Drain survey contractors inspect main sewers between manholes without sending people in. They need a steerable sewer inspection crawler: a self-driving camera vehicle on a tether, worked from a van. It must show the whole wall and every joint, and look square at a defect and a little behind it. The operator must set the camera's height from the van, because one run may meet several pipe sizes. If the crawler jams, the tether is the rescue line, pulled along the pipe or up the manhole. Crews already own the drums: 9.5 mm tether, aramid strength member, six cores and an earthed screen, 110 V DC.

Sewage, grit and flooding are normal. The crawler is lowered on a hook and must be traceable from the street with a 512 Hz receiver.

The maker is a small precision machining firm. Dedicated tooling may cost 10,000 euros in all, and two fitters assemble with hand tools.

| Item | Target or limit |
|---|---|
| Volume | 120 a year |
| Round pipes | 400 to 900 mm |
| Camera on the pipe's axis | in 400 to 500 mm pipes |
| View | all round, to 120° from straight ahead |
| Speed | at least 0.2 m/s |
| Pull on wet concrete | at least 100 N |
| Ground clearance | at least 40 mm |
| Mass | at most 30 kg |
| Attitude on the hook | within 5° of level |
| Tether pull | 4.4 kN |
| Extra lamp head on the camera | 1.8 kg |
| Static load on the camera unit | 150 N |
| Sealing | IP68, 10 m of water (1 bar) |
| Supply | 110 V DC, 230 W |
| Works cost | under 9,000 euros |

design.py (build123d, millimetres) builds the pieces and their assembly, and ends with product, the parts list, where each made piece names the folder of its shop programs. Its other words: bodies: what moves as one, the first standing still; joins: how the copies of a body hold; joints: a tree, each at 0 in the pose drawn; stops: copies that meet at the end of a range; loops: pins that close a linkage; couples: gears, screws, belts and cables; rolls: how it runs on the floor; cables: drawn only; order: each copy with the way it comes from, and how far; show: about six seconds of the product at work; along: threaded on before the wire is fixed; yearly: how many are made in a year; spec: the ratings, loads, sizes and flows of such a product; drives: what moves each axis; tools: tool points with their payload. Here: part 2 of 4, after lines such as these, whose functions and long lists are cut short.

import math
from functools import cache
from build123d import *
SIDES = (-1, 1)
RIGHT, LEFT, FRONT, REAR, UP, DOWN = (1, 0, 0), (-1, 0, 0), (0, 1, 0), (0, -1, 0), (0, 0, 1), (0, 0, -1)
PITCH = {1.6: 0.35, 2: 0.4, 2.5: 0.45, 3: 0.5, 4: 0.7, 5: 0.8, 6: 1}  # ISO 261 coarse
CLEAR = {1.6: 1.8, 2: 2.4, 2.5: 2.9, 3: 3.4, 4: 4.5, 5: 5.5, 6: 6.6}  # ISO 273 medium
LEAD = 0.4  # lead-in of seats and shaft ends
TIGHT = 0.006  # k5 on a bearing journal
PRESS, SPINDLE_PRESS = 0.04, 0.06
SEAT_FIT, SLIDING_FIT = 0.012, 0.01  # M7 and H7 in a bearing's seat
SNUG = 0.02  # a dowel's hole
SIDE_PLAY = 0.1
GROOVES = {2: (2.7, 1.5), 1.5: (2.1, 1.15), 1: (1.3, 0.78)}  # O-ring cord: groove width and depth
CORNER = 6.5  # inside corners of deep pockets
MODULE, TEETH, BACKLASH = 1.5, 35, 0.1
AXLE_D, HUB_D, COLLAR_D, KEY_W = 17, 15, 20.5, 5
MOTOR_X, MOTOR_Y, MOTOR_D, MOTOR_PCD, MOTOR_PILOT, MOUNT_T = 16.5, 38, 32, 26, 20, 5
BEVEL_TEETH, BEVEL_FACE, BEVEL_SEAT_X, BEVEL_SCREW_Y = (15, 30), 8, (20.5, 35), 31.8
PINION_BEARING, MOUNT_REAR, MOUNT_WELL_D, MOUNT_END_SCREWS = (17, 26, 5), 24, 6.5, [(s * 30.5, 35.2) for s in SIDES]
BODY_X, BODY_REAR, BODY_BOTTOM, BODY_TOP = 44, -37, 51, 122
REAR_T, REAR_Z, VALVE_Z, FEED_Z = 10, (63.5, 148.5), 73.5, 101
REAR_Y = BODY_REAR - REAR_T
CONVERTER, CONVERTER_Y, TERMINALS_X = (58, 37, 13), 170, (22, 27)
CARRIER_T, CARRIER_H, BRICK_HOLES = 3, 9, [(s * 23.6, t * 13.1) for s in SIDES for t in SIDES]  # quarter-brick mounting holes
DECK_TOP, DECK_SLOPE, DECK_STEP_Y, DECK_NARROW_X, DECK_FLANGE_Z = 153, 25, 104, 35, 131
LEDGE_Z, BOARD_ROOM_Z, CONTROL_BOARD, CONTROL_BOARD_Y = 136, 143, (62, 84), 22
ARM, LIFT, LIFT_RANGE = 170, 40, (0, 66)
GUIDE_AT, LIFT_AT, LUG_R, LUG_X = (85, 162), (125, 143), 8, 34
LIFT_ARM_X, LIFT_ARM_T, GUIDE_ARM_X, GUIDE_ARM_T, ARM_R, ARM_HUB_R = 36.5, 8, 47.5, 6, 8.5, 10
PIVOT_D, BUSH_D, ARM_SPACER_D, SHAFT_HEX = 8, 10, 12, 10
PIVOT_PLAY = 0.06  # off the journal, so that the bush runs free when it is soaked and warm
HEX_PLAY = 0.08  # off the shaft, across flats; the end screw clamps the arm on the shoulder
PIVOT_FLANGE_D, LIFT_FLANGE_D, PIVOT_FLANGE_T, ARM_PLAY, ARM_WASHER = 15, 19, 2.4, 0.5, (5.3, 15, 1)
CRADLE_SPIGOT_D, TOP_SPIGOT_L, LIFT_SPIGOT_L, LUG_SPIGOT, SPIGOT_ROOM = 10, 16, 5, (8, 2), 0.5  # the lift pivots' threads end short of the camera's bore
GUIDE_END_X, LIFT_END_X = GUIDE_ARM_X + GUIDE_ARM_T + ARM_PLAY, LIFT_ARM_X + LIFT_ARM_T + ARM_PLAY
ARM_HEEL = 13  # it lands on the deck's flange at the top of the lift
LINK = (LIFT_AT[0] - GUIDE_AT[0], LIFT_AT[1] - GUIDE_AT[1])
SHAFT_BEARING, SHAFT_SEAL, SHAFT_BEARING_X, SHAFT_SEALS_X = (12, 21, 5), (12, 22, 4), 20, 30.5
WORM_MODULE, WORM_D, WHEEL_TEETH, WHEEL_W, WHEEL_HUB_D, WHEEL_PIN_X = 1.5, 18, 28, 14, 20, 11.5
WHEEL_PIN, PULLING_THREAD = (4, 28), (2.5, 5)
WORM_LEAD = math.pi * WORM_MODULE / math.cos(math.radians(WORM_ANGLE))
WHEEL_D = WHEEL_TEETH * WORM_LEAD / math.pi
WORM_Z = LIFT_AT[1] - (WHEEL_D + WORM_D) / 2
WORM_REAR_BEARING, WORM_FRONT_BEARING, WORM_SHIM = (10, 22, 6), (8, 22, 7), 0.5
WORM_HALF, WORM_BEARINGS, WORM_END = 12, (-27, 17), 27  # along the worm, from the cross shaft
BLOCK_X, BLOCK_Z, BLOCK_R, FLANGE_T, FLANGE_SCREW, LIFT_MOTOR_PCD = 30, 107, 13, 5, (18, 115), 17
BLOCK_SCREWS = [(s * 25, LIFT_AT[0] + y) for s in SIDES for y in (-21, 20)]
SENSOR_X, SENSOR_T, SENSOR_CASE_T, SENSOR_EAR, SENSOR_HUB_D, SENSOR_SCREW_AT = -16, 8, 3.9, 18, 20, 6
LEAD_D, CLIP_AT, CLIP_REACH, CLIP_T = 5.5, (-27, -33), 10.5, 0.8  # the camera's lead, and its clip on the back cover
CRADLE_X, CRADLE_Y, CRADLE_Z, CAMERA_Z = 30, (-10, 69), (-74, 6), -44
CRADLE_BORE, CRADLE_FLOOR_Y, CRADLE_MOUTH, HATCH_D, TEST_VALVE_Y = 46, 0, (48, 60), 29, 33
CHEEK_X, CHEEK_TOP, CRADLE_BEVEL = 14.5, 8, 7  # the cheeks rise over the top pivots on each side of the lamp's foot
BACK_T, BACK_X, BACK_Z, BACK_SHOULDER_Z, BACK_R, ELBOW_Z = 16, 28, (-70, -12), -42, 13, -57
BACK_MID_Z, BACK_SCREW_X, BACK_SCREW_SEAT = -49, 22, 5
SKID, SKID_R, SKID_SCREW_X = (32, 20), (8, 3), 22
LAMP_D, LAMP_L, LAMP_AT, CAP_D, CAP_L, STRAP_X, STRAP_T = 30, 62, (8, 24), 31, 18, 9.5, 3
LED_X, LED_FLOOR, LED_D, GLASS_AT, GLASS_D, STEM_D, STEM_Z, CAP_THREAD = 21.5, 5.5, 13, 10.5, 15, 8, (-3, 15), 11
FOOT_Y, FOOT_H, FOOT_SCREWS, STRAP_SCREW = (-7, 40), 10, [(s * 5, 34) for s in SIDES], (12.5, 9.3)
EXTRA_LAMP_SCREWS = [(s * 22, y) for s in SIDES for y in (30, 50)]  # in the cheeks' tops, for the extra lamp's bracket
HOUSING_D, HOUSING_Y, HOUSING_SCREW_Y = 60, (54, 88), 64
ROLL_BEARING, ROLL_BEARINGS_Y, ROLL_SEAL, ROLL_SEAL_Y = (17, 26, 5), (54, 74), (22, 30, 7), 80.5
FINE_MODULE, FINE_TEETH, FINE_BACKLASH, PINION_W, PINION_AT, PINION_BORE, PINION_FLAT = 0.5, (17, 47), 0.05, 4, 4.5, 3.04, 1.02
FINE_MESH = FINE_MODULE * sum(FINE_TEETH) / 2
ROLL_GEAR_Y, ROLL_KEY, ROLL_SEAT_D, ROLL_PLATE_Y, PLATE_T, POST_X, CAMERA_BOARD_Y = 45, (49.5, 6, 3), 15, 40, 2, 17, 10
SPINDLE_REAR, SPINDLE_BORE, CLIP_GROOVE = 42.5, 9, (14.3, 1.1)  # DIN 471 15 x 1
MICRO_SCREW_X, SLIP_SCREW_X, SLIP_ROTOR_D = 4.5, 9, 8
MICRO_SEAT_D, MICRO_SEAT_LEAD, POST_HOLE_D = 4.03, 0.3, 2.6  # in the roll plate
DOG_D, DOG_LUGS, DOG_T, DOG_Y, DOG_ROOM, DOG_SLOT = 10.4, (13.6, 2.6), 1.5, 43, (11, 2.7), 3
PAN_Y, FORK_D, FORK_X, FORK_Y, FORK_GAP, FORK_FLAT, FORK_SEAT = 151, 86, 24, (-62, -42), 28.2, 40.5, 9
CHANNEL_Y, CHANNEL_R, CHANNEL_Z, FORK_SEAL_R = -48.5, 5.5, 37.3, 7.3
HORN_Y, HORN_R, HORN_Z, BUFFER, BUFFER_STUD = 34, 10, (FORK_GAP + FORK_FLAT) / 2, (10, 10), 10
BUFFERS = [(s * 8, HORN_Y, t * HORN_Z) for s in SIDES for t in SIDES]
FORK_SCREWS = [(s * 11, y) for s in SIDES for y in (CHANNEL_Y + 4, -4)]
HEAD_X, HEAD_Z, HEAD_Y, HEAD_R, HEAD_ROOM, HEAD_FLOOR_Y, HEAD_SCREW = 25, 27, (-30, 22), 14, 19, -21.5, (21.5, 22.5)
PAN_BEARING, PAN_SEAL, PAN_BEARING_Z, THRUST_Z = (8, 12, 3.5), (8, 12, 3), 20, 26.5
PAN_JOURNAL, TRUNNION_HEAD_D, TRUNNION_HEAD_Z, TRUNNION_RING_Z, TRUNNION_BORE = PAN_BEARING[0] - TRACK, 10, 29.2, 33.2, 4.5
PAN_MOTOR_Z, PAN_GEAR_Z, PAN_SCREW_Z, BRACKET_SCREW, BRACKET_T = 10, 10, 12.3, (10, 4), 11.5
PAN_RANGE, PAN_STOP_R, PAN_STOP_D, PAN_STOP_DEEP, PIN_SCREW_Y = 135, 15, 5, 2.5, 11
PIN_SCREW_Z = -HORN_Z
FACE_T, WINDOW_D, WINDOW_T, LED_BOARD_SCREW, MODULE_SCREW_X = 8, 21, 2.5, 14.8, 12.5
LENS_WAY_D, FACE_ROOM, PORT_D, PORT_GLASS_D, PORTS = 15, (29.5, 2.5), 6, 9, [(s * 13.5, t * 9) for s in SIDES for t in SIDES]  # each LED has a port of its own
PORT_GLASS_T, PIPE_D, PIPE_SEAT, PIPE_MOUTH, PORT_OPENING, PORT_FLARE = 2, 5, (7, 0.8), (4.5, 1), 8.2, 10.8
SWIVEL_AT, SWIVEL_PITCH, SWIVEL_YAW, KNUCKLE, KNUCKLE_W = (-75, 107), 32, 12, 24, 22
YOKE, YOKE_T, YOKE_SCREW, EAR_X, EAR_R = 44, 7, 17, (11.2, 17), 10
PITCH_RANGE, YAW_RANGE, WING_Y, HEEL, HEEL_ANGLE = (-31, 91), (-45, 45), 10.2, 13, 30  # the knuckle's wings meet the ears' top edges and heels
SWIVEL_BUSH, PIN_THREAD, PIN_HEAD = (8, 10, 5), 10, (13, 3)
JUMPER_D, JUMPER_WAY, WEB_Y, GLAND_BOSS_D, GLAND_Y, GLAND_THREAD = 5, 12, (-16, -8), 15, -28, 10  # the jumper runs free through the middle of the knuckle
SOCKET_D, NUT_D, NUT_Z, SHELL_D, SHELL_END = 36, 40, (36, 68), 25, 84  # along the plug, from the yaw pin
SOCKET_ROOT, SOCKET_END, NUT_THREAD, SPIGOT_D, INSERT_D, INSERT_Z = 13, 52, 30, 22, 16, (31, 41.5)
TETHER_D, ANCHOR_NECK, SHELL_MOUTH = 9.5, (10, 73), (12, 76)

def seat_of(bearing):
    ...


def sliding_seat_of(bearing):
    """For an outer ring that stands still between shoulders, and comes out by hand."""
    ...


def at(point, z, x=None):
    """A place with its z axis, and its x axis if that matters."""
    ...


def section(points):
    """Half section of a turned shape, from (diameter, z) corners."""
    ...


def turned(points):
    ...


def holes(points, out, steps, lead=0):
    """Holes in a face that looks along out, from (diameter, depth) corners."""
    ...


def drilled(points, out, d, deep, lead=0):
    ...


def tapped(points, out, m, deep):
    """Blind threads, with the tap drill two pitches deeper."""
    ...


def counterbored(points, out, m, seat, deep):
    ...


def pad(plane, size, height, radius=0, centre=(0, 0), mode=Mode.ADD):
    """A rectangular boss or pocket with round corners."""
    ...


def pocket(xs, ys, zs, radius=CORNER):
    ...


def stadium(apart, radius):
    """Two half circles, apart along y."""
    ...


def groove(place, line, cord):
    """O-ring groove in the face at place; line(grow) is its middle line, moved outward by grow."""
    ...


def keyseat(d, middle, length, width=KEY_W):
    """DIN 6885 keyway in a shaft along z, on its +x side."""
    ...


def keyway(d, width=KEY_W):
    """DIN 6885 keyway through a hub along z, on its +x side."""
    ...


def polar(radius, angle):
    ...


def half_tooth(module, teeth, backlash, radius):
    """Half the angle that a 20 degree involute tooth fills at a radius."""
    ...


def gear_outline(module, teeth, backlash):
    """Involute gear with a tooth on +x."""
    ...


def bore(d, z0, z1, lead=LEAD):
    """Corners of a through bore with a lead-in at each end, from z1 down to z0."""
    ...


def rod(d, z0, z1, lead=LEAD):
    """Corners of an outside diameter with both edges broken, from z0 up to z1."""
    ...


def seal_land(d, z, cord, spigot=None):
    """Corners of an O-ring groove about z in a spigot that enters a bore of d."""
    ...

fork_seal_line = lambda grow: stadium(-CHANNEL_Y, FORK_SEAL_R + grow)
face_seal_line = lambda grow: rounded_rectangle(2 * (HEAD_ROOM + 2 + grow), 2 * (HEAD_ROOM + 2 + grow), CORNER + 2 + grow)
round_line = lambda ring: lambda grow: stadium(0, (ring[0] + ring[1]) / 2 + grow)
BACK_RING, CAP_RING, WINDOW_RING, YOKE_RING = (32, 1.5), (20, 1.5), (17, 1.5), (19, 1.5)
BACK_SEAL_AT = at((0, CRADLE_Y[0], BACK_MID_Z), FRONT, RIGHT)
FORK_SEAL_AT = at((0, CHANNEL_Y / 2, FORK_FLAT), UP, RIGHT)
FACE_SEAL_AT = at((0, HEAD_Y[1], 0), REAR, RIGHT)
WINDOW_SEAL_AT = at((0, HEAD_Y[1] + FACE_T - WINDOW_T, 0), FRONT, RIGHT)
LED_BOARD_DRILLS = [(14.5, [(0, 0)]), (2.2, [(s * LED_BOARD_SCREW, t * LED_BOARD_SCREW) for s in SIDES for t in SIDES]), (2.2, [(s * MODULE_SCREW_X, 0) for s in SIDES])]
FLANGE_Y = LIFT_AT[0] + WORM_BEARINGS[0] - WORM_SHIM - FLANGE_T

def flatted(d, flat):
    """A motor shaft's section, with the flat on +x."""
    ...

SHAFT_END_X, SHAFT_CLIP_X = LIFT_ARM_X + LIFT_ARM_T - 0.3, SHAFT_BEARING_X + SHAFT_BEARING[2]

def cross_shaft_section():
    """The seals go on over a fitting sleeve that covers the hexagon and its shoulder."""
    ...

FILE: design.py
def make_cross_shaft():
    d = SHAFT_BEARING[0] + TIGHT
    with BuildPart() as shaft:
        revolve(section(cross_shaft_section()), Axis.Z)
        for s in SIDES:
            with BuildSketch(Plane.XY.offset(s * LIFT_ARM_X)):
                Circle(d)
                RegularPolygon((SHAFT_HEX - HEX_PLAY) / 2, 6, major_radius=False, rotation=90 + LIFT, mode=Mode.SUBTRACT)
            extrude(amount=s * LIFT_ARM_T, mode=Mode.SUBTRACT)
            tapped([(0, 0, s * SHAFT_END_X)], (0, 0, s), 5, 10.5)
        drilled([(d / 2, 0, WHEEL_PIN_X)], RIGHT, 4, d)
    return shaft.part


def worm_case_outline():
    with BuildSketch(Plane.XZ) as outline:
        with Locations((0, (BLOCK_Z + BODY_TOP) / 2)):
            Rectangle(2 * BLOCK_X, BODY_TOP - BLOCK_Z)
        with Locations((0, WORM_Z)):
            Circle(BLOCK_R)
        fillet([v for v in outline.vertices() if abs(v.X) < BLOCK_R and BLOCK_Z - 0.1 < v.Y < BODY_TOP + 0.1], CORNER)
    return outline.sketch


def make_worm_block():
    """The shim behind the rear bearing is chosen at assembly, to leave the pair no play."""
    rear = FLANGE_Y + FLANGE_T
    length, seat = LIFT_AT[0] + WORM_END - rear, LIFT_AT[0] + WORM_BEARINGS[1] + WORM_FRONT_BEARING[2] - rear
    with BuildPart() as block:
        extrude(Pos(0, rear, 0) * worm_case_outline(), length, dir=FRONT)
        holes([(0, rear, WORM_Z)], REAR, [(sliding_seat_of(WORM_REAR_BEARING), seat), (17, seat), (17, length)], LEAD)
        pocket((-8, 8), (rear + 9, LIFT_AT[0] + WORM_BEARINGS[1] - 0.2), (WORM_Z + 6, WORM_Z + BLOCK_R), 3.5)  # the wheel dips in here, and the mesh is packed with grease
        counterbored([(x, y, BLOCK_Z) for x, y in BLOCK_SCREWS], DOWN, 4, 5, BODY_TOP - BLOCK_Z)
        tapped([(s * FLANGE_SCREW[0], rear, FLANGE_SCREW[1]) for s in SIDES], REAR, 3, 6)
    return block.part


def make_motor_flange():
    front = FLANGE_Y + FLANGE_T
    with BuildPart() as flange:
        extrude(Pos(0, FLANGE_Y, 0) * worm_case_outline(), FLANGE_T, dir=FRONT)
        drilled([(0, front, WORM_Z)], FRONT, 10, FLANGE_T)
        counterbored([(u, front, WORM_Z + v) for u, v in LIFT_MOTOR_SCREWS], FRONT, 2, 2.3, FLANGE_T)
        drilled([(s * FLANGE_SCREW[0], front, FLANGE_SCREW[1]) for s in SIDES], FRONT, CLEAR[3], FLANGE_T)
    return flange.part


LIFT_MOTOR_SCREWS = [polar(LIFT_MOTOR_PCD / 2, math.radians(a)) for a in (90, 210, 330)]


def arm_outline(hub_r):
    lean = math.asin((hub_r - ARM_R) / ARM)
    foot, tip = polar(hub_r, math.pi / 2 - lean), polar(ARM_R, math.pi / 2 - lean)
    with BuildSketch() as outline:
        with BuildLine():
            ThreePointArc(foot, (-hub_r, 0), (foot[0], -foot[1]))
            ThreePointArc((ARM + tip[0], tip[1]), (ARM + ARM_R, 0), (ARM + tip[0], -tip[1]))
            for s in SIDES:
                Line((foot[0], s * foot[1]), (ARM + tip[0], s * tip[1]))
        make_face()
    return outline.sketch


def make_lift_arm():
    drop = LIFT_AT[1] - DECK_FLANGE_Z
    with BuildPart() as arm:
        extrude(arm_outline(ARM_HUB_R), LIFT_ARM_T, dir=UP)
        with BuildSketch():  # the heel, as it stands at the top of the lift
            Polygon((7, -7), (-7, 7), (-ARM_HEEL, 4 - drop), (-ARM_HEEL, -drop), (-1, -drop), align=None, rotation=-LIFT_RANGE[1])
        extrude(amount=LIFT_ARM_T, dir=UP)
        with BuildSketch():
            RegularPolygon(SHAFT_HEX / 2, 6, major_radius=False)
        extrude(amount=LIFT_ARM_T, mode=Mode.SUBTRACT)
        with Locations((ARM, 0)):
            add(turned([(0, 0), (0, LIFT_ARM_T), *bore(BUSH_D, 0, LIFT_ARM_T)]), mode=Mode.SUBTRACT)
    return arm.part


def make_guide_arm():
    with BuildPart() as arm:
        extrude(arm_outline(ARM_R), GUIDE_ARM_T, dir=UP)
        drilled([(x, 0, 0) for x in (0, ARM)], DOWN, BUSH_D, GUIDE_ARM_T, LEAD)
    return arm.part


def pivot_sleeve(face, flange, spigot, arm, end):
    """An M5 screw through it clamps its flange on the face, and its spigot carries the arm's side load into the seat; z runs outward from the middle plane."""
    thick, journal, shank, shoulder = PIVOT_FLANGE_T, PIVOT_D - PIVOT_PLAY, spigot[0] - 0.02, arm - 1 - SIDE_PLAY
    collar = [(ARM_SPACER_D, face + thick), *rod(ARM_SPACER_D, face, shoulder, 0.3)[2:]] if shoulder > face + thick + LEAD else []
    return turned([*rod(shank, face - spigot[1], face)[:2], (shank, face), (flange, face), *rod(flange, face, face + thick, 0.3)[2:], *collar,
                   (journal, shoulder), *rod(journal, shoulder, end, 0.3)[2:], (CLEAR[5], end), (CLEAR[5], face - spigot[1])])


def make_top_pivot():
    return pivot_sleeve(CRADLE_X, PIVOT_FLANGE_D, (CRADLE_SPIGOT_D, TOP_SPIGOT_L), GUIDE_ARM_X, GUIDE_END_X)


def make_lift_pivot():
    return pivot_sleeve(CRADLE_X, LIFT_FLANGE_D, (CRADLE_SPIGOT_D, LIFT_SPIGOT_L), LIFT_ARM_X, LIFT_END_X)


def make_base_pivot():
    return pivot_sleeve(BODY_X, PIVOT_FLANGE_D, LUG_SPIGOT, GUIDE_ARM_X, GUIDE_END_X)


# ---------------------------------------------------------------- cradle and lamp bar
HOUSING_SCREW_R = CAMERA_Z - CRADLE_Z[0]


def make_cradle():
    (rear, front), (bottom, top) = CRADLE_Y, CRADLE_Z
    with BuildPart() as cradle:
        with BuildSketch(Plane.YZ):
            Polygon((rear, bottom), (front, bottom), (front, CHEEK_TOP), (rear + CRADLE_BEVEL, CHEEK_TOP), (rear, CHEEK_TOP - CRADLE_BEVEL), align=None)
        extrude(amount=CRADLE_X, both=True)
        pocket((-CHEEK_X, CHEEK_X), CRADLE_Y, (top, CHEEK_TOP), 0)
        mouth, step = CRADLE_MOUTH[0], front - CRADLE_MOUTH[1]  # the housing's O-ring passes clear of the screw holes
        holes([(0, front, CAMERA_Z)], FRONT, [(mouth, step), (CRADLE_BORE + 1.6, step), (CRADLE_BORE, step + 0.8), (CRADLE_BORE, front - CRADLE_FLOOR_Y)], LEAD)
        drilled([(0, rear, BACK_MID_Z)], REAR, HATCH_D, CRADLE_FLOOR_Y - rear)  # the feed and the lamp are plugged in through here
        tapped([(s * BACK_SCREW_X, rear, BACK_MID_Z) for s in SIDES], REAR, 3, 6)
        drilled([(0, TEST_VALVE_Y, bottom)], DOWN, 6, CAMERA_Z - bottom)  # M6
        for s in SIDES:
            for pivot, deep in (((0, 0), TOP_SPIGOT_L + SPIGOT_ROOM), (LINK, LIFT_SPIGOT_L + SPIGOT_ROOM)):
                drilled([(s * CRADLE_X, *pivot)], (s, 0, 0), CRADLE_SPIGOT_D, deep, LEAD)
                tapped([(s * (CRADLE_X - deep), *pivot)], (s, 0, 0), 5, 9.8)
        drilled([(0, HOUSING_SCREW_Y, bottom)], DOWN, CLEAR[4], HOUSING_SCREW_R)
        counterbored([(0, HOUSING_SCREW_Y, top)], UP, 4, top - CAMERA_Z - HOUSING_SCREW_R, top - CAMERA_Z)
        seat = top - STEM_Z[0] + 1
        holes([(0, LAMP_AT[0], top)], UP, [(STEM_D, seat), (6, seat), (6, top - CAMERA_Z - 20)], LEAD)
        tapped([(x, y, top) for x, y in FOOT_SCREWS], UP, 3, 7)
        tapped([(x, y, CHEEK_TOP) for x, y in EXTRA_LAMP_SCREWS], UP, 4, 8)
        tapped([(s * SKID_SCREW_X, rear + SKID[0] / 2, bottom) for s in SIDES], DOWN, 4, 9.5)
    return cradle.part


def make_back_cover():
    (bottom, top), face = BACK_Z, CRADLE_Y[0]
    with BuildPart() as cover:
        with BuildSketch(Plane.XZ.offset(-face)) as gable:
            Polygon((-BACK_X, bottom), (BACK_X, bottom), (BACK_X, BACK_SHOULDER_Z), (0, top + 8), (-BACK_X, BACK_SHOULDER_Z), align=None)
            fillet(gable.vertices().sort_by(Axis.Y)[-1], BACK_R)
            fillet([v for v in gable.vertices() if v.Y < BACK_SHOULDER_Z + 1], 4)
        extrude(amount=BACK_T)
        chamfer(cover.edges().group_by(Axis.Y)[0], 1)
        drilled([(0, face, BACK_MID_Z)], FRONT, HATCH_D - 1, BACK_T / 2)  # room for the feed's service loop
        groove(BACK_SEAL_AT, round_line(BACK_RING), 1.5)
        drilled([(0, face - BACK_T, ELBOW_Z)], REAR, 10, BACK_T)  # M10 x 1
        counterbored([(s * BACK_SCREW_X, face - BACK_T, BACK_MID_Z) for s in SIDES], REAR, 3, BACK_SCREW_SEAT, BACK_T)
        tapped([(CLIP_AT[0] + CLIP_REACH, face - BACK_T, CLIP_AT[1])], REAR, 3, 5.5)
    return cover.part


def make_skid():
    length, height = SKID
    middle, bottom = CRADLE_Y[0] + length / 2, CRADLE_Z[0] - height
    with BuildPart() as skid:
        with BuildSketch(Plane.YZ) as profile:
            with Locations((middle, bottom + height / 2)):
                Rectangle(length, height)
            fillet(profile.vertices().group_by(Axis.Y)[0], SKID_R[0])
            fillet(profile.vertices().group_by(Axis.Y)[-1], SKID_R[1])
        extrude(amount=CRADLE_X, both=True)
        counterbored([(s * SKID_SCREW_X, middle, bottom) for s in SIDES], DOWN, 4, 8, height)
    return skid.part


def make_lamp_foot():
    (rear, front), base = FOOT_Y, CRADLE_Z[1]
    with BuildPart() as foot:
        with BuildSketch(Plane.YZ):
            with Locations(((rear + front) / 2, base + FOOT_H / 2)):
                Rectangle(front - rear, FOOT_H)
            with Locations(LAMP_AT):
                Circle(LAMP_D / 2, mode=Mode.SUBTRACT)
        extrude(amount=STRAP_X, both=True)
        drilled([(0, LAMP_AT[0], base)], DOWN, STEM_D + 0.2, FOOT_H)
        drilled([(x, y, base) for x, y in FOOT_SCREWS], DOWN, CLEAR[3], FOOT_H)
        for s in SIDES:
            tapped([(s * STRAP_X, LAMP_AT[0] + t * STRAP_SCREW[0], STRAP_SCREW[1]) for t in SIDES], (s, 0, 0), 2.5, 5.8)
    return foot.part


STRAP_EYES = [(s * STRAP_SCREW[0], STRAP_SCREW[1] - LAMP_AT[1]) for s in SIDES]


def make_lamp_strap():
    """About the lamp's axis, x forward and y up."""
    low = CRADLE_Z[1] + 0.2 - LAMP_AT[1]
    with BuildPart() as strap:
        with BuildSketch() as outline:
            Circle(-low)
            Rectangle(-2 * low, -low, align=(Align.CENTER, Align.MAX))
            fillet(outline.vertices().group_by(Axis.Y)[0], 3)
            Circle(LAMP_D / 2 + 0.05, mode=Mode.SUBTRACT)
            with Locations(*STRAP_EYES):
                Circle(2.7 / 2, mode=Mode.SUBTRACT)
        extrude(amount=STRAP_T)
    return strap.part


def make_lamp_body():
    """z across the crawler, x forward, y up."""
    half, r = LAMP_L / 2, LAMP_D / 2
    floor = half - CAP_THREAD - 2
    with BuildPart() as lamp:
        revolve(section([*rod(LAMP_D, -half, half, 0.3), (8, half), (8, floor), (7, floor), (7, -floor), (8, -floor), (8, -half)]), Axis.Z)  # M8 x 1
        for s in SIDES:
            holes([(r, 0, s * LED_X)], RIGHT, [(GLASS_D, r - GLASS_AT), (LED_D, r - GLASS_AT), (LED_D, r - LED_FLOOR)])
            drilled([(LED_FLOOR, 0, s * (LED_X - 4))], RIGHT, 3, LED_FLOOR)
        seat = r - LAMP_AT[1] + STEM_Z[1]
        holes([(0, -r, 0)], REAR, [(STEM_D, seat), (5, seat), (5, r)])
    return lamp.part


def make_lamp_cap():
    with BuildPart() as cap:
        revolve(section([(0, -CAP_THREAD), (6.6, -CAP_THREAD), (8, 0.7 - CAP_THREAD), (8, -2), (6.5, -2), (6.5, 0), (CAP_D, 0), (CAP_D, CAP_L - 1.5), (CAP_D - 3, CAP_L), (0, CAP_L)]), Axis.Z)  # M8 x 1
        groove(at((0, 0, 0), DOWN), round_line(CAP_RING), 1.5)
    return cap.part


STEM_RING_Z, STEM_BORE = 1, 4.5


def make_lamp_stem():
    low, high = STEM_Z
    outside = rod(STEM_D - 0.05, low, high)
    return turned([*outside[:2], *seal_land(STEM_D, STEM_RING_Z, 1), *outside[2:], (STEM_BORE, high), (STEM_BORE, low)])


# ---------------------------------------------------------------- camera; z of the roll parts runs forward
HOUSING_RING_Y = 57


def make_camera_housing():
    """The wet holes of its two screws lie a quarter turn from the dry holes of the standoffs."""
    (rear, front), face, d = HOUSING_Y, CRADLE_Y[1], seat_of(ROLL_BEARING)
    inner, outer, spigot, collar, step = ROLL_BEARINGS_Y[0] + ROLL_BEARING[2], ROLL_BEARINGS_Y[1], CRADLE_BORE - 0.05, CRADLE_MOUTH[0] - 0.05, CRADLE_MOUTH[1] + 0.3
    with BuildPart() as housing:
        revolve(section([*rod(spigot, rear, face)[:2], *seal_land(CRADLE_BORE, HOUSING_RING_Y, 1.5), (spigot, step), *rod(collar, step, face)[:2], (collar, face), *rod(HOUSING_D, face, front),
                         *bore(ROLL_SEAL[1], 0, front)[:2], (ROLL_SEAL[1], ROLL_SEAL_Y), *bore(d, 0, ROLL_SEAL_Y)[:2], (d, outer), (23, outer), (23, inner), (d, inner), *bore(d, rear, 0)[2:]]), Axis.Z)
        for s in SIDES:
            tapped([(s * collar / 2, 0, HOUSING_SCREW_Y)], (s, 0, 0), 4, 7.1)
        tapped([(0, s * POST_X, rear) for s in SIDES], DOWN, 2.5, 6.8)
    return housing.part


SPINDLE_RING_Y, SPINDLE_KNURL = PAN_Y + FORK_Y[0] + 6, 4.5  # the knurl bites in the fork behind the O-ring


def make_roll_spindle():
    """It slides into its bearings by hand, and the cone opens the seal's lip (ISO 6194). A circlip behind the keyed gear keeps it there.
    The slip ring's dog lies loose in its slotted end; air passes round dog and rotor, so that the cradle's valve and pressure sensor serve fork and head too."""
    d, seat, land, (neck, wide) = ROLL_BEARING[0], ROLL_SEAT_D - 0.02, ROLL_SEAL[0], CLIP_GROOVE
    shoulder, nose = ROLL_BEARINGS_Y[1] + ROLL_BEARING[2], PAN_Y + FORK_Y[0]
    journal, tight, end = d - SLIDING_FIT, d + SPINDLE_PRESS, nose + FORK_SEAT - 0.5
    with BuildPart() as spindle:
        revolve(section([*rod(seat, SPINDLE_REAR, nose, 0.3)[:2], (seat, ROLL_GEAR_Y - wide), (neck, ROLL_GEAR_Y - wide), (neck, ROLL_GEAR_Y), (seat, ROLL_GEAR_Y),
                         (seat, HOUSING_Y[0] + 0.2), *rod(journal, HOUSING_Y[0] + 0.2, nose, 0.3)[:2], (journal, shoulder), (land - 2.6, shoulder), (land, shoulder + 3),
                         (land, nose), (tight, nose), *seal_land(d, SPINDLE_RING_Y, 1.5, tight), *rod(tight, nose, end)[2:], (SPINDLE_BORE, end), (SPINDLE_BORE, SPINDLE_REAR)]), Axis.Z)
        drilled([(0, 0, SPINDLE_REAR)], DOWN, *DOG_ROOM, 0.3)
        pad(Plane.XY.offset(SPINDLE_REAR), (DOG_SLOT, d), DOG_ROOM[1], mode=Mode.SUBTRACT)
        keyseat(ROLL_SEAT_D, *ROLL_KEY)
    return spindle.part


def fine_gear(teeth, face):
    extrude(Pos(0, 0, face[0]) * gear_outline(FINE_MODULE, teeth, FINE_BACKLASH), face[1] - face[0], dir=UP)


ROLL_GEAR_FACE = (ROLL_GEAR_Y, ROLL_PLATE_Y + PINION_AT + PINION_W)
PAN_GEAR_FACE = (PAN_MOTOR_Z + PINION_AT, PAN_MOTOR_Z + PINION_AT + 3.5)
ROLL_HUB_D, PAN_HUB_D, PAN_FLAT = 21, 15, 3.6


def make_roll_gear():
    end = HOUSING_Y[0]
    with BuildPart() as gear:
        fine_gear(FINE_TEETH[1], ROLL_GEAR_FACE)
        revolve(section([(0, ROLL_GEAR_FACE[1]), (ROLL_HUB_D, ROLL_GEAR_FACE[1]), *rod(ROLL_HUB_D, 0, end, 0.7)[2:], (0, end)]), Axis.Z)
        revolve(section([(0, ROLL_GEAR_Y), (0, end), *bore(ROLL_SEAT_D, ROLL_GEAR_Y, end, 0.3)]), Axis.Z, mode=Mode.SUBTRACT)
        keyway(ROLL_SEAT_D, ROLL_KEY[2])
    return gear.part


def make_pan_gear():
    with BuildPart() as gear:
        fine_gear(FINE_TEETH[1], PAN_GEAR_FACE)
        revolve(section([(0, PAN_GEAR_Z), (PAN_HUB_D, PAN_GEAR_Z), (PAN_HUB_D, PAN_GEAR_FACE[0]), (0, PAN_GEAR_FACE[0])]), Axis.Z)
        revolve(section([(0, PAN_GEAR_Z), (0, PAN_GEAR_FACE[1]), *bore(PAN_BEARING[0], PAN_GEAR_Z, PAN_GEAR_FACE[1], 0.3)]), Axis.Z, mode=Mode.SUBTRACT)
        drilled([(-PAN_HUB_D / 2, 0, PAN_SCREW_Z)], LEFT, 2.5, PAN_HUB_D / 2)
    return gear.part


def make_camera_pinion():
    with BuildPart() as pinion:
        fine_gear(FINE_TEETH[0], (0, PINION_W))
        extrude(flatted(PINION_BORE, PINION_FLAT), PINION_W, dir=UP, mode=Mode.SUBTRACT)
    return pinion.part


def make_drive_dog():
    """Bonded on the slip ring's rotor, which it turns without loading it."""
    with BuildPart() as dog:
        with BuildSketch():
            Circle(DOG_D / 2)
            Rectangle(*DOG_LUGS, rotation=90)
            Circle(SLIP_ROTOR_D / 2 + 0.05, mode=Mode.SUBTRACT)
        extrude(amount=DOG_T)
    return dog.part


ROLL_PLATE_D = CRADLE_BORE - 2


def make_roll_plate():
    """x up, as on the spindle; the motor hangs below the axis. The reamed seat of its pilot and the close holes for the standoffs are cut in one jig, and set the gears' mesh."""
    with BuildPart() as plate:
        with BuildSketch():
            Circle(ROLL_PLATE_D / 2)
            SlotOverall(DOG_LUGS[0] + 1, DOG_ROOM[0], mode=Mode.SUBTRACT)  # the slip ring comes out with its dog, turned a quarter
            for d, x, y in ((CLEAR[1.6], -FINE_MESH, MICRO_SCREW_X), (POST_HOLE_D, 0, POST_X), (2, 0, SLIP_SCREW_X)):
                with Locations((x, y), (x, -y)):
                    Circle(d / 2, mode=Mode.SUBTRACT)
        extrude(amount=PLATE_T)
        drilled([(-FINE_MESH, 0, 0)], DOWN, MICRO_SEAT_D, PLATE_T, MICRO_SEAT_LEAD)
    return plate.part


FORK_BLANK = [(HOUSING_D, FORK_Y[0]), (FORK_D, FORK_Y[0] + 4.5), (FORK_D, HORN_Y), (0, HORN_Y)]
FORK_WELL = (10, FORK_Y[1] - 2.5)


def make_fork():
    """Its horns reach past the head's face; their buffers stop the crawler from full speed with about 600 N."""
    rear, root = FORK_Y
    with BuildPart() as fork:
        add(at((0, 0, 0), FRONT) * turned([(0, rear), *FORK_BLANK]))
        with BuildSketch(Plane.XY.offset(-FORK_FLAT)) as plan:
            with Locations((0, HORN_Y)):
                Rectangle(2 * FORK_X, HORN_Y - rear, align=(Align.CENTER, Align.MAX))
            fillet(plan.vertices().group_by(Axis.Y)[-1], HORN_R)
        extrude(amount=2 * FORK_FLAT, mode=Mode.INTERSECT)
        pad(Plane.YZ.offset(-FORK_X), (100, 2 * FORK_GAP), 2 * FORK_X, CORNER, (root + 50, 0), Mode.SUBTRACT)
        holes([(0, rear, 0)], REAR, [(ROLL_BEARING[0], FORK_SEAT), (FORK_WELL[0], FORK_SEAT), (FORK_WELL[0], FORK_WELL[1] - rear)], LEAD)
        extrude(Pos(0, CHANNEL_Y / 2, CHANNEL_Z) * stadium(-CHANNEL_Y, CHANNEL_R), FORK_FLAT - CHANNEL_Z, dir=UP, mode=Mode.SUBTRACT)  # wire way
        drilled([(0, CHANNEL_Y, CHANNEL_Z)], UP, 8, CHANNEL_Z)
        groove(FORK_SEAL_AT, fork_seal_line, 1.5)
        seat = CHANNEL_Z - TRUNNION_HEAD_Z
        holes([(0, 0, CHANNEL_Z)], UP, [(TRUNNION_HEAD_D, seat), (8.2, seat), (8.2, CHANNEL_Z - FORK_GAP)], 0.3)
        drilled([(0, 0, -FORK_FLAT)], DOWN, PAN_BEARING[0], FORK_FLAT - FORK_GAP, LEAD)
        drilled([(0, -PAN_STOP_R, -FORK_FLAT)], DOWN, PAN_STOP_D, FORK_FLAT - FORK_GAP)  # M5
        holes([(0, HORN_Y, PIN_SCREW_Z)], FRONT, [(CLEAR[4], HORN_Y - PIN_SCREW_Y), (4, HORN_Y - PIN_SCREW_Y + 0.15), (4, HORN_Y)])  # M4
        tapped(BUFFERS, FRONT, 4, BUFFER_STUD + 1.1)
        tapped([(x, y, FORK_FLAT) for x, y in FORK_SCREWS], UP, 2, 4.2)
    return fork.part


FORK_COVER_T = 1.5


def make_fork_cover():
    with BuildPart() as cover:
        with BuildSketch():
            with Locations((0, CHANNEL_Y / 2)):
                RectangleRounded(27, 19 - CHANNEL_Y, 8)
            with Locations(*FORK_SCREWS):
                Circle(1.1, mode=Mode.SUBTRACT)
        extrude(amount=FORK_COVER_T)
    return cover.part

def make_pan_bush():
    """Pressed into the head behind the seal, and packed with grease."""
    inside, _, length = PAN_BEARING
    return turned([*rod(seat_of(PAN_BEARING) + PRESS, 0, length, 0.3), (inside, length), (inside, 0)])


def make_trunnion():
    """Its head is pressed on to the fork's ledge; the O-ring between its two lands seals the wire way."""
    tight = TRUNNION_HEAD_D + PRESS
    with BuildPart() as trunnion:
        revolve(section([*rod(PAN_JOURNAL, PAN_GEAR_Z, 0, 0.75)[:2], (PAN_JOURNAL, TRUNNION_HEAD_Z), *rod(tight, TRUNNION_HEAD_Z, 0, 0.3)[:2],
                         *seal_land(TRUNNION_HEAD_D, TRUNNION_RING_Z, 1.5, tight), (tight, CHANNEL_Z), *bore(TRUNNION_BORE, PAN_GEAR_Z, CHANNEL_Z, 0.5)]), Axis.Z)
        pad(Plane((0, PAN_FLAT, PAN_SCREW_Z), x_dir=UP, z_dir=FRONT), (3, 8), 1, mode=Mode.SUBTRACT)
    return trunnion.part


PAN_PIN_L, PAN_PIN_THREAD = 20, 5


def make_pan_pin():
    """It slides into its bearing; a screw in its end draws it out."""
    with BuildPart() as pin:
        revolve(section([(0, 0), *rod(PAN_JOURNAL, 0, PAN_PIN_L, 0.75), (0, PAN_PIN_L)]), Axis.Z)
        tapped([(0, 0, 0)], DOWN, 4, PAN_PIN_THREAD)
    return pin.part


HEAD_SCREWS = [(s * HEAD_SCREW[0], t * HEAD_SCREW[1]) for s in SIDES for t in SIDES]


def make_head():
    rear, front = HEAD_Y
    with BuildPart() as head:
        with BuildSketch() as plan:
            with Locations((0, (rear + front) / 2)):
                Rectangle(2 * HEAD_X, front - rear)
            fillet(plan.vertices().group_by(Axis.Y)[0], HEAD_R)
        extrude(amount=HEAD_Z, both=True)
        pad(Plane.XZ.offset(-front), (2 * HEAD_ROOM, 2 * HEAD_ROOM), front - HEAD_FLOOR_Y, CORNER, mode=Mode.SUBTRACT)
        for s in SIDES:
            seat, washer = HEAD_Z - PAN_BEARING_Z, HEAD_Z - THRUST_Z
            holes([(0, 0, s * HEAD_Z)], (0, 0, s), [(16.4, washer), (seat_of(PAN_BEARING) + 0.6, washer), (seat_of(PAN_BEARING), washer + 0.3), (seat_of(PAN_BEARING), seat), (10.5, seat), (10.5, HEAD_Z - HEAD_ROOM)])
        play = 0.2
        swing = PAN_RANGE - math.degrees(play / PAN_STOP_R)
        with BuildSketch(Plane.XY.offset(-HEAD_Z)):  # the stop runs here, so that the wires can't be wound up
            SlotArc(Edge.make_circle(PAN_STOP_R, start_angle=0, end_angle=2 * swing).rotate(Axis.Z, -90 - swing), PAN_STOP_D + 2 * play)
        extrude(amount=PAN_STOP_DEEP, mode=Mode.SUBTRACT)
        tapped([(x, front, z) for x, z in HEAD_SCREWS], FRONT, 2.5, 7)
        tapped([(s * BRACKET_SCREW[0], HEAD_FLOOR_Y, BRACKET_SCREW[1]) for s in SIDES], FRONT, 2.5, 5.2)
    return head.part


def make_pan_bracket():
    top = PAN_MOTOR_Z + PLATE_T
    with BuildPart() as bracket:
        pad(Plane.XZ.offset(-HEAD_FLOOR_Y), (28, top), -BRACKET_T, 1, (0, top / 2))
        pad(Plane.XZ.offset(-HEAD_FLOOR_Y), (15.4, 2 * PAN_MOTOR_Z), -BRACKET_T, 1.6, mode=Mode.SUBTRACT)
        drilled([(s * BRACKET_SCREW[0], HEAD_FLOOR_Y, BRACKET_SCREW[1]) for s in SIDES], REAR, 2.7, BRACKET_T)
        drilled([(0, -FINE_MESH, top)], UP, 4.2, PLATE_T)
        drilled([(s * MICRO_SCREW_X, -FINE_MESH, top) for s in SIDES], UP, CLEAR[1.6], PLATE_T)
    return bracket.part


def make_face_plate():
    rear = HEAD_Y[1]
    with BuildPart() as plate:
        pad(Plane.XZ.offset(-rear), (2 * HEAD_X, 2 * HEAD_Z), -FACE_T, 3)
        holes([(0, rear + FACE_T, 0)], FRONT, [(WINDOW_D + 0.2, WINDOW_T), (LENS_WAY_D, WINDOW_T), (LENS_WAY_D, FACE_T)])
        holes([(x, rear + FACE_T, z) for x, z in PORTS], FRONT, [(PORT_GLASS_D, WINDOW_T), (PORT_D, WINDOW_T), (PORT_D, FACE_T)])  # the bonded glasses lie clear of the clamp
        drilled([(x, rear + FACE_T - WINDOW_T, z) for x, z in PORTS], FRONT, *PIPE_SEAT)
        drilled([(0, rear, 0)], REAR, *FACE_ROOM)
        groove(WINDOW_SEAL_AT, round_line(WINDOW_RING), 1.5)
        groove(FACE_SEAL_AT, face_seal_line, 1.5)
        drilled([(x, rear, z) for x, z in HEAD_SCREWS], REAR, 2.7, FACE_T)
        tapped([(x, rear, z) for x, z in LED_BOARD_DRILLS[1][1]], REAR, 2, 4.1)
    return plate.part


def make_window_clamp():
    with BuildPart() as clamp:
        with BuildSketch():
            RectangleRounded(2 * HEAD_X, 2 * HEAD_Z, 3)
            Circle(WINDOW_D / 2 - 2, mode=Mode.SUBTRACT)
            with Locations(*PORTS):
                Circle(PORT_OPENING / 2, mode=Mode.SUBTRACT)
            with Locations(*HEAD_SCREWS):
                Circle(CLEAR[2.5] / 2, mode=Mode.SUBTRACT)
        extrude(amount=PLATE_T)
        holes([(*p, PLATE_T) for p in PORTS], UP, [(PORT_OPENING, PLATE_T)], (PORT_FLARE - PORT_OPENING) / 2)  # countersunk, to let the beams spread
    return clamp.part


# ---------------------------------------------------------------- tether swivel
def make_yoke():
    """Its boss carries the gland into the hull, so that the jumper has 83 mm to bend in, and bends on a radius of 20 at the upper stop."""
    (pin_y, pin_z), face, lean = SWIVEL_AT, REAR_Y - YOKE_T, math.radians(HEEL_ANGLE)
    tangent, root = polar(-EAR_R, lean), face - pin_y
    heel = (tangent[0] + (HEEL + tangent[1]) * math.tan(lean), -HEEL)
    with BuildSketch() as ear:
        with BuildLine():
            ThreePointArc((0, EAR_R), (-EAR_R, 0), tangent)
            Polyline(tangent, heel, (root, -HEEL), (root, EAR_R), (0, EAR_R))
        make_face()
        Circle(PIN_THREAD / 2, mode=Mode.SUBTRACT)  # M10 x 1
    with BuildPart() as yoke:
        pad(Plane.XZ.offset(-REAR_Y), (YOKE, YOKE), YOKE_T, 4, (0, pin_z))
        for s in SIDES:
            extrude(at((s * EAR_X[0], pin_y, pin_z), RIGHT, FRONT) * ear.sketch, YOKE / 2 - EAR_X[0], dir=(s, 0, 0))  # thick enough for a pull from the side
            drilled([(s * YOKE / 2, pin_y, pin_z)], (s, 0, 0), PIN_HEAD[0] + 0.6, YOKE / 2 - EAR_X[1])  # the pin's head is sunk in the ear
        drilled([(s * YOKE_SCREW, face, pin_z + t * YOKE_SCREW) for s in SIDES for t in SIDES], REAR, CLEAR[4], YOKE_T)
        add(at((0, 0, FEED_Z), FRONT) * turned([(0, REAR_Y), (GLAND_BOSS_D - 0.05, REAR_Y), *rod(GLAND_BOSS_D - 0.05, 0, GLAND_Y)[2:], (0, GLAND_Y)]))
        holes([(0, face, FEED_Z)], REAR, [(JUMPER_WAY, GLAND_Y - GLAND_THREAD - face), (8, GLAND_Y - GLAND_THREAD - face), (8, GLAND_Y - face)])  # M8 x 1
    return yoke.part


SLOT_W, SLOT_R = JUMPER_WAY + 0.2, 4.2


def make_knuckle():
    """The pitch axis lies along x, the yaw axis along z behind it. Its wings end both swings, flat on the yoke's ears and on the socket's root."""
    r, wing, lean = KNUCKLE_W / 2, EAR_X[1], math.radians(YAW_RANGE[1])
    on_stop = lambda x: (x, -KNUCKLE - (SOCKET_ROOT - x * math.sin(lean)) / math.cos(lean))
    half = [(r, r + 1), (r, -WING_Y), (wing, -WING_Y), on_stop(wing), on_stop(r + 0.5), (4, -KNUCKLE - r)]
    with BuildPart() as knuckle:
        with BuildSketch(Plane.YZ):
            Circle(r)
            Rectangle(KNUCKLE + r, KNUCKLE_W, align=(Align.MAX, Align.CENTER))
        extrude(amount=wing, both=True)
        with BuildSketch():
            Polygon(*[(-x, y) for x, y in half], *reversed(half), align=None)
        extrude(amount=r, both=True, mode=Mode.INTERSECT)
        pad(Plane.XY.offset(-r), (SLOT_W, 40), 2 * r, SLOT_R, (0, WEB_Y[1] + 20), Mode.SUBTRACT)
        pad(Plane.YZ.offset(-wing), (40, SLOT_W), 2 * wing, SLOT_R, (WEB_Y[0] - 20, 0), Mode.SUBTRACT)
        drilled([(0, 0, 0)], FRONT, JUMPER_WAY, KNUCKLE)
        for s in SIDES:
            drilled([(s * r, 0, 0)], (s, 0, 0), SWIVEL_BUSH[1], r, 0.3)
            drilled([(0, -KNUCKLE, s * r)], (0, 0, s), SWIVEL_BUSH[1], r, 0.3)
    return knuckle.part


def make_swivel_bush():
    """Pressed into the knuckle's cheek."""
    inside, d, length = SWIVEL_BUSH
    return turned([*rod(d + PRESS, 0, length - SIDE_PLAY, 0.3), (inside, length - SIDE_PLAY), (inside, 0)])


PIN_EAR, PIN_RELIEF, PIN_KEY = EAR_X[1] - EAR_X[0], 1.6, (5, 3)
PIN_END = KNUCKLE_W / 2 - SWIVEL_BUSH[2] - EAR_X[1] + SIDE_PLAY


def pin_section():
    nose, neck, (head, high) = SWIVEL_BUSH[0] - 0.06, PIN_THREAD - 1.6, PIN_HEAD
    return [(0, PIN_END), *rod(nose, PIN_END, 0)[:2], (nose, -PIN_EAR), *rod(PIN_THREAD, -PIN_EAR, 0, 0.6)[:2], (PIN_THREAD, -PIN_RELIEF), (neck, -PIN_RELIEF), (neck, 0),  # M10 x 1
            (head, 0), *rod(head, 0, high, 1)[2:], (0, high)]


def make_swivel_pin():
    """Its head is screwed down on the ear, and its plain nose carries the tether's pull in the bush."""
    high = PIN_HEAD[1]
    with BuildPart() as pin:
        revolve(section(pin_section()), Axis.Z)
        holes([(0, 0, high)], UP, [(PIN_KEY[0], PIN_KEY[1] + 0.5), (0, PIN_KEY[1] + 2)])
        hex_socket(high, *PIN_KEY)
    return pin.part


SOCKET_NECK, SOCKET_ROOM = NUT_Z[0] - 0.5, (14, SOCKET_ROOT + 8)
SOCKET_BLANK = [(0, -EAR_R), (SOCKET_D, -EAR_R), *rod(SOCKET_D, 0, SOCKET_NECK, 1)[2:], (NUT_THREAD - 2.2, SOCKET_NECK), (NUT_THREAD - 2.2, SOCKET_NECK + 3), (NUT_THREAD, SOCKET_NECK + 3),  # M30 x 1.5
                *rod(NUT_THREAD, 0, SOCKET_END, 1)[2:], *bore(SPIGOT_D, 0, SOCKET_END, 0.6)[:2], (SPIGOT_D, INSERT_Z[1] - 0.5), (INSERT_D, INSERT_Z[1] - 0.5), (INSERT_D, INSERT_Z[0]),
                (SOCKET_ROOM[0], INSERT_Z[0]), SOCKET_ROOM, (0, SOCKET_ROOM[1])]


def make_socket():
    """z runs rearward from the yaw pin, which lies along x."""
    with BuildPart() as socket:
        revolve(section(SOCKET_BLANK), Axis.Z)
        with BuildSketch(Plane.XY.offset(SOCKET_ROOT)):
            Circle(SOCKET_D)
            with Locations(*[(s * sum(EAR_X) / 2, 0) for s in SIDES]):
                Rectangle(EAR_X[1] - EAR_X[0], 2 * EAR_R, mode=Mode.SUBTRACT)
        extrude(amount=-SOCKET_ROOT - EAR_R, mode=Mode.SUBTRACT)
        with BuildSketch(Plane.YZ):
            Rectangle(SOCKET_D, 2 * EAR_R, align=(Align.CENTER, Align.MAX))
            Circle(EAR_R, mode=Mode.SUBTRACT)
            Circle(PIN_THREAD / 2)  # M10 x 1
        extrude(amount=SOCKET_D, both=True, mode=Mode.SUBTRACT)
        drilled([(0, 0, SOCKET_ROOT)], DOWN, JUMPER_WAY, SOCKET_ROOM[1] - SOCKET_ROOT)
    return socket.part


SHELL_FLANGE, SHELL_RING_Z, NUT_RING_Z, NUT_BORE = SOCKET_END + 3, 46, 62, SHELL_D + 0.3


def nut_section(thread_d):
    (front, rear), relief = NUT_Z, SHELL_FLANGE - 3
    return [*rod(NUT_D, front, rear, 2), *bore(NUT_BORE, SHELL_FLANGE, rear, 0.3), (NUT_THREAD + 0.5, SHELL_FLANGE), (NUT_THREAD + 0.5, relief),
            (thread_d, relief), (thread_d, front)]


def make_coupling_nut():
    return turned(nut_section(NUT_THREAD))  # M30 x 1.5


def make_plug_shell():
    """The tether's aramid is splayed and potted in the cone, and an O-ring behind it seals the jacket. The rear O-ring keeps grit out of the nut's thread, and drags so that the nut can't shake loose."""
    nose, d = INSERT_Z[1], SPIGOT_D - 0.05
    return turned([*rod(d, nose, 0)[:2], *seal_land(SPIGOT_D, SHELL_RING_Z, 1.5), (d, SOCKET_END), (27.5, SOCKET_END), (27.5, SHELL_FLANGE), (SHELL_D, SHELL_FLANGE),
                   *seal_land(NUT_BORE, NUT_RING_Z, 1.5, SHELL_D), *rod(SHELL_D, 0, SHELL_END, 1.5)[2:],
                   *bore(SHELL_MOUTH[0], 0, SHELL_END)[:2], SHELL_MOUTH, (ANCHOR_NECK[0], SHELL_MOUTH[1]), ANCHOR_NECK, (INSERT_D, SOCKET_END), *bore(INSERT_D, nose, 0)[2:]])


# ---------------------------------------------------------------- bought parts
def hex_socket(top, across, deep):
    with BuildSketch(Plane.XY.offset(top)) as key:
        RegularPolygon(across / 2, 6, major_radius=False)
    extrude(key.sketch, -deep, mode=Mode.SUBTRACT)


def shank(m, length):
    return [(0, -length), (m - 1.2 * PITCH[m], -length), (m, 0.6 * PITCH[m] - length), (m, 0)]


@cache
def cap_screw(m, length):
    head, key = {1.6: (3, 1.5), 2: (3.8, 1.5), 2.5: (4.5, 2), 3: (5.5, 2.5), 4: (7, 3), 5: (8.5, 4), 6: (10, 5)}[m]  # ISO 4762
    with BuildPart() as screw:
        revolve(section([*shank(m, length), (head, 0), *rod(head, 0, m, m / 10)[2:], (0, m)]), Axis.Z)
        hex_socket(m, key, 0.55 * m)
    return screw.part


@cache
def button_screw(m, length):
    head, high, key = {2.5: (4.7, 1.4, 1.5), 3: (5.7, 1.65, 2), 5: (9.5, 2.75, 3), 6: (10.5, 3.3, 4)}[m]  # ISO 7380
    with BuildPart() as screw:
        revolve(section([*shank(m, length), (head, 0), (head, 0.15 * high), (0.9 * head, 0.4 * high), (0.7 * head, 0.76 * high), (0.42 * head, high), (0, high)]), Axis.Z)
        hex_socket(high, key, 0.6 * high)
    return screw.part


@cache
def set_screw(m, length):
    with BuildPart() as screw:
        revolve(section([*shank(m, length), (0, 0)]), Axis.Z)  # ISO 4026
        hex_socket(0, m / 2, 1.2)
    return screw.part


@cache
def washer(inside, outside, thick):
    return turned([(inside, 0), (outside, 0), (outside, thick), (inside, thick)])


@cache
def dowel(d, length):
    return turned([(0, 0), *rod(d, 0, length, d / 10), (0, length)])


def extractable_dowel():
    """Its tapped end stands out of the hub toward the deck's open side, so that a screw draws it once the worm block is off; it is solid where it shears."""
    with BuildPart() as pin:
        add(dowel(*WHEEL_PIN))
        tapped([(0, 0, WHEEL_PIN[1])], UP, *PULLING_THREAD)
    return pin.part


@cache
def bearing_inner(size):
    d, outside, width = size
    race = d + 0.32 * (outside - d)
    return turned([(race, 0), (race, width), *bore(d, 0, width, 0.25)])


@cache
def bearing_outer(size):
    d, outside, width = size
    race = d + 0.32 * (outside - d) + 0.4
    return turned([*rod(outside, 0, width, 0.25), (race, width), (race, 0)])


@cache
def lip_seal(size):
    """The open side looks along z."""
    d, outside, width = size
    room = outside - d
    return turned([*rod(outside, 0, width, 0.3), (d + 0.75 * room, width), (d + 0.72 * room, 0.3 * width), (d + 0.4 * room, 0.3 * width), (d + 0.36 * room, 0.9 * width),
                   (d + 0.2 * room, 0.9 * width), (d, 0.8 * width), (d, 0.55 * width), (d + 0.18 * room, 0.28 * width), (d + 0.2 * room, 0)])


@cache
def o_ring(size):
    with BuildPart() as ring:
        Torus((size[0] + size[1]) / 2, size[1] / 2)
    return ring.part


@cache
def shaped_ring(line, cord):
    """An O-ring as it lies in its groove."""
    path = line(0).face().outer_wire()
    with BuildPart() as ring:
        with BuildSketch(Plane(path @ 0, z_dir=path % 0)):
            Circle(cord / 2)
        sweep(path=path)
    return ring.part


def in_groove(place, cord):
    return place * Pos(0, 0, -GROOVES[cord][1] / 2)


@cache
def circlip(groove_d, thick, back, lug, wide, gap):
    inner = groove_d / 2  # DIN 471
    with BuildPart() as ring:
        with BuildSketch():
            with Locations((0, 0.2 * back)):
                Circle(inner + 0.8 * back)
            with Locations((0, -0.6 * inner)):
                Rectangle(gap + 2 * wide, inner + lug, align=(Align.CENTER, Align.MAX))
            Circle(inner + lug, mode=Mode.INTERSECT)
            Circle(inner, mode=Mode.SUBTRACT)
            Rectangle(gap, inner + 2 * lug, align=(Align.CENTER, Align.MAX), mode=Mode.SUBTRACT)
            across = (gap + wide) / 2
            with Locations(*[(s * across, -math.sqrt((inner + lug - wide / 2) ** 2 - across**2)) for s in SIDES]):
                Circle(wide / 4, mode=Mode.SUBTRACT)
        extrude(amount=thick)
    return ring.part


@cache
def parallel_key(length, width=KEY_W):
    with BuildPart() as key:
        with BuildSketch():
            SlotOverall(length, width)
        extrude(amount=width)
        chamfer(key.edges().group_by(Axis.Z)[0] + key.edges().group_by(Axis.Z)[-1], 0.3)
    return key.part


@cache
def flanged_bush(length):
    return turned([(PIVOT_D, 1 - length), (BUSH_D - 0.9, 1 - length), (BUSH_D, 1.8 - length), (BUSH_D, 0), (15, 0), (15, 1), (PIVOT_D, 1)])


@cache
def rubber_buffer():
    d, high = BUFFER
    return turned([*shank(4, BUFFER_STUD), (d, 0), *rod(d, 0, high, 0.5)[2:], (0, high)])


@cache
def light_pipe():
    """z from the LED board's face. It gathers the light just over the LED, and leads it out by total reflection; its head lies in the face plate, under the glass."""
    (rim, room), ledge = PIPE_SEAT, FACE_T - WINDOW_T - PIPE_SEAT[1]
    return turned([(0, PIPE_MOUTH[1]), PIPE_MOUTH, (PIPE_D, ledge), (rim - 0.2, ledge), (rim - 0.2, ledge + room - 0.1), (0, ledge + room - 0.1)])


def hexagon(across, z0, z1):
    with BuildSketch(Plane.XY.offset(z0)) as outline:
        RegularPolygon(across / 2, 6, major_radius=False)
    extrude(outline.sketch, z1 - z0)


@cache
def standoff(length):
    with BuildPart() as post:
        hexagon(5, 0, length)
        revolve(section([*shank(2.5, 6), (0, 0)]), Axis.Z)
        drilled([(0, 0, length)], UP, 2.5, 5.5)
    return post.part


def gear_motor(lengths, diameters, pilot, shaft_d, screws, m, deep):
    """Gearhead, motor and encoder behind the face at z = 0."""
    corners, z = [(shaft_d + 0.06, -4), (shaft_d + 0.06, pilot[1]), (pilot[0], pilot[1]), (pilot[0], 0)], 0
    for length, d in zip(lengths, diameters):
        corners += [(d, z), (d, z - length)]
        z -= length
    with BuildPart() as motor:
        revolve(section([*corners, (0, z), (0, -4)]), Axis.Z)
        drilled([(*p, 0) for p in screws], UP, m, deep)
    return motor.part


@cache
def motor_shaft(d, length, flat=0):
    with BuildPart() as shaft:
        revolve(section([(0, -4), (d, -4), *rod(d, 0, length, 0.3)[2:], (0, length)]), Axis.Z)
        if flat:
            pad(Plane((flat, 0, length), x_dir=UP, z_dir=RIGHT), (2 * (length - 4), d), d, mode=Mode.SUBTRACT)
    return shaft.part


MICRO_L = 28.5


@cache
def micro_motor():
    with BuildPart() as motor:
        pad(Plane.XY, (12, 10), -11)
        with BuildSketch(Plane.XY.offset(-11)):
            Circle(6)
            Rectangle(12, 10, mode=Mode.INTERSECT)
        extrude(amount=-14)
        pad(Plane.XY.offset(-25), (12, 10), 25 - MICRO_L, 1)  # encoder
        revolve(section([(0, 0), (4, 0), (4, 0.8), (0, 0.8)]), Axis.Z)
        drilled([(0, 0, 0.8)], UP, 3.06, 4.8)
        drilled([(s * MICRO_SCREW_X, 0, 0) for s in SIDES], UP, 1.6, 2.6)
    return motor.part


def bevel_gear(teeth, mate, inside, outside):
    """Straight bevel gear about z with its apex at the origin and a tooth on +x; inside and outside are the blank's corners before and behind the teeth."""
    cone, reach = math.atan2(teeth, mate), MODULE * math.hypot(teeth, mate) / 2
    virtual = teeth / math.cos(cone)
    spot = lambda along, off: (2 * (along * math.sin(cone) + off * math.cos(cone)), along * math.cos(cone) - off * math.sin(cone))
    flank = []
    for off in (-1.25, -0.6, -0.2, 0.2, 0.6, 1):
        d, z = spot(reach, off * MODULE)
        flank.append((d / 2 / z, half_tooth(MODULE, virtual, 1.2 * BACKLASH, MODULE * (virtual / 2 + off)) / math.cos(cone)))
    rays = [polar(r, 2 * math.pi * k / teeth + s * a) for k in range(teeth) for s in SIDES for r, a in flank[::-s]]
    with BuildPart() as gear:
        add(Solid.make_loft([Wire.make_polygon([(x * z, y * z, z) for x, y in rays]) for z in (4, MOTOR_Y)], ruled=True))
        toe = reach - BEVEL_FACE
        revolve(section([*inside, spot(toe, -1.9), spot(toe, 1.6), spot(reach, 2), spot(reach, -2.6), *outside]), Axis.Z, mode=Mode.INTERSECT)
    return gear.part


SECTOR_GAPS = [(k + 0.5) * 360 / WHEEL_TEETH for k in range(-5, 6)]


def worm_wheel():
    """Throated, with a tooth on +x; each gap follows the worm's helix, and opens a little toward the faces. The deck leaves room only for the sector that the lift uses."""
    half, module, apart = WHEEL_W / 2, WHEEL_D / WHEEL_TEETH, (WHEEL_D + WORM_D) / 2
    throat, rim, end = WORM_D / 2 - WORM_MODULE, WHEEL_D / 2 + 1.25 * WORM_MODULE, WHEEL_PIN_X + 4.5
    flank = [polar(r, math.pi / WHEEL_TEETH - half_tooth(module, WHEEL_TEETH, 2 * BACKLASH, r)) for r in (WHEEL_D / 2 + k * module for k in (-1.25, -0.6, -0.2, 0.2, 0.6, 1.1))]
    outline = lambda crown: Wire.make_polygon([(apart - x, 0, s * (y + crown)) for s in SIDES for x, y in flank[::s]])
    gap = at((apart, 0, 0), FRONT, LEFT) * Solid.make_loft([Pos(0, 0, WORM_LEAD * a / 360) * Rot(0, 0, a) * outline(0.8 * (a / 60) ** 2) for a in range(-60, 61, 20)])
    with BuildPart() as wheel:
        with BuildSketch(Plane.XZ):
            Rectangle(rim, WHEEL_W, align=(Align.MIN, Align.CENTER))
            with Locations((apart, 0)):
                Circle(throat, mode=Mode.SUBTRACT)
        revolve(axis=Axis.Z)
        for angle in SECTOR_GAPS:
            add(Rot(0, 0, angle) * gap, mode=Mode.SUBTRACT)
        with BuildSketch():
            Polygon((0, 0), *[polar(2 * rim, math.radians(angle)) for angle in (SECTOR_GAPS[0], 0, SECTOR_GAPS[-1])], align=None)
        extrude(amount=half, both=True, mode=Mode.INTERSECT)
        revolve(section([(0, -half), (WHEEL_HUB_D, -half), *rod(WHEEL_HUB_D, 0, end)[2:], (0, end)]), Axis.Z)
        revolve(section([(0, -half), (0, end), *bore(SHAFT_BEARING[0] + 0.03, -half, end)]), Axis.Z, mode=Mode.SUBTRACT)
        drilled([(WHEEL_HUB_D / 2, 0, WHEEL_PIN_X)], RIGHT, 4 - SNUG, WHEEL_HUB_D)
    return wheel.part


@cache
def bevel_wheel():
    front, back = (x - MOTOR_X for x in BEVEL_SEAT_X)
    with BuildPart() as wheel:
        add(bevel_gear(*reversed(BEVEL_TEETH), [*bore(HUB_D, front, back, 0.3), (22, front), (22, 9.4)], [(22, 14.5), (22, back)]))
        keyway(HUB_D)
    return wheel.part


@cache
def bevel_pinion():
    """Its hub is ground to suit the bearing."""
    hub, end = PINION_BEARING[0] + TIGHT, MOTOR_Y - 2.5
    with BuildPart() as pinion:
        add(bevel_gear(*BEVEL_TEETH, [(8.02, end), (8.02, 16.3)], [(17.8, MOUNT_REAR), (hub, MOUNT_REAR), *rod(hub, 0, end, 0.3)[2:]]))
        drilled([(-9, 0, BEVEL_SCREW_Y)], LEFT, 4, 9)
    return pinion.part


def converter():
    with BuildPart() as brick:
        pad(Plane.XY, CONVERTER[:2], CONVERTER[2], 2)
        drilled([(x, y, 0) for x, y in BRICK_HOLES], DOWN, CLEAR[3], CONVERTER[2])
        with Locations(*[(s * x, -CONVERTER[1] / 2 - 1.5, 8) for s in SIDES for x in TERMINALS_X]):
            Box(4, 3, 5)  # terminals
    return brick.part


def ring_terminal():
    with BuildPart() as lug:
        with BuildSketch():
            Circle(3)
            Rectangle(3.4, 11, align=(Align.CENTER, Align.MAX))
            Circle(1.6, mode=Mode.SUBTRACT)
        extrude(amount=0.8)
        add(at((0, -6, 1.7), REAR) * disc(3.2, 0, 5))
    return lug.part


@cache
def spring_washer(m):
    inside, outside, thick = {3: (3.6, 6.2, 0.8), 6: (6.8, 11.8, 1.6)}[m]  # DIN 127 B, pressed flat
    with BuildPart() as ring:
        add(washer(inside, outside, thick))
        with Locations(Location((outside / 2, 0, thick / 2), (30, 0, 0))):
            Box(outside / 2, 0.3, 4 * thick, mode=Mode.SUBTRACT)
    return ring.part


def lead_clip():
    """About the lead, which runs along z; its tabs lie on y = 0."""
    r, middle = LEAD_D / 2, LEAD_D / 2 + CLIP_T
    with BuildPart() as clip:
        with BuildSketch():
            Rectangle(CLIP_REACH + 3, 2 * CLIP_T, align=(Align.MIN, Align.MAX))
            with Locations((0, -middle)):
                Circle(middle)
                Circle(r, mode=Mode.SUBTRACT)
        extrude(amount=3, both=True)
        drilled([(CLIP_REACH, 0, 0)], FRONT, 3.2, 2 * CLIP_T)
    return clip.part


def angle_sensor():
    """About the cross shaft, x down; its ear lies on the deck's ledge."""
    with BuildPart() as sensor:
        revolve(section([(16, 0), (22, 0), (22, SENSOR_CASE_T), (16, SENSOR_CASE_T)]), Axis.Z)
        ledge = LIFT_AT[1] - LEDGE_Z
        pad(Plane((ledge, SENSOR_EAR - 5, SENSOR_T / 2 - 0.5), x_dir=FRONT, z_dir=RIGHT), (16, SENSOR_T - 1), 3)
        drilled([(ledge + 3, SENSOR_EAR, SENSOR_T / 2 - 1)], RIGHT, 3.2, 3)
        drilled([(0, 0, SENSOR_T)], UP, SENSOR_HUB_D + 1, SENSOR_T - SENSOR_CASE_T)
    return sensor.part
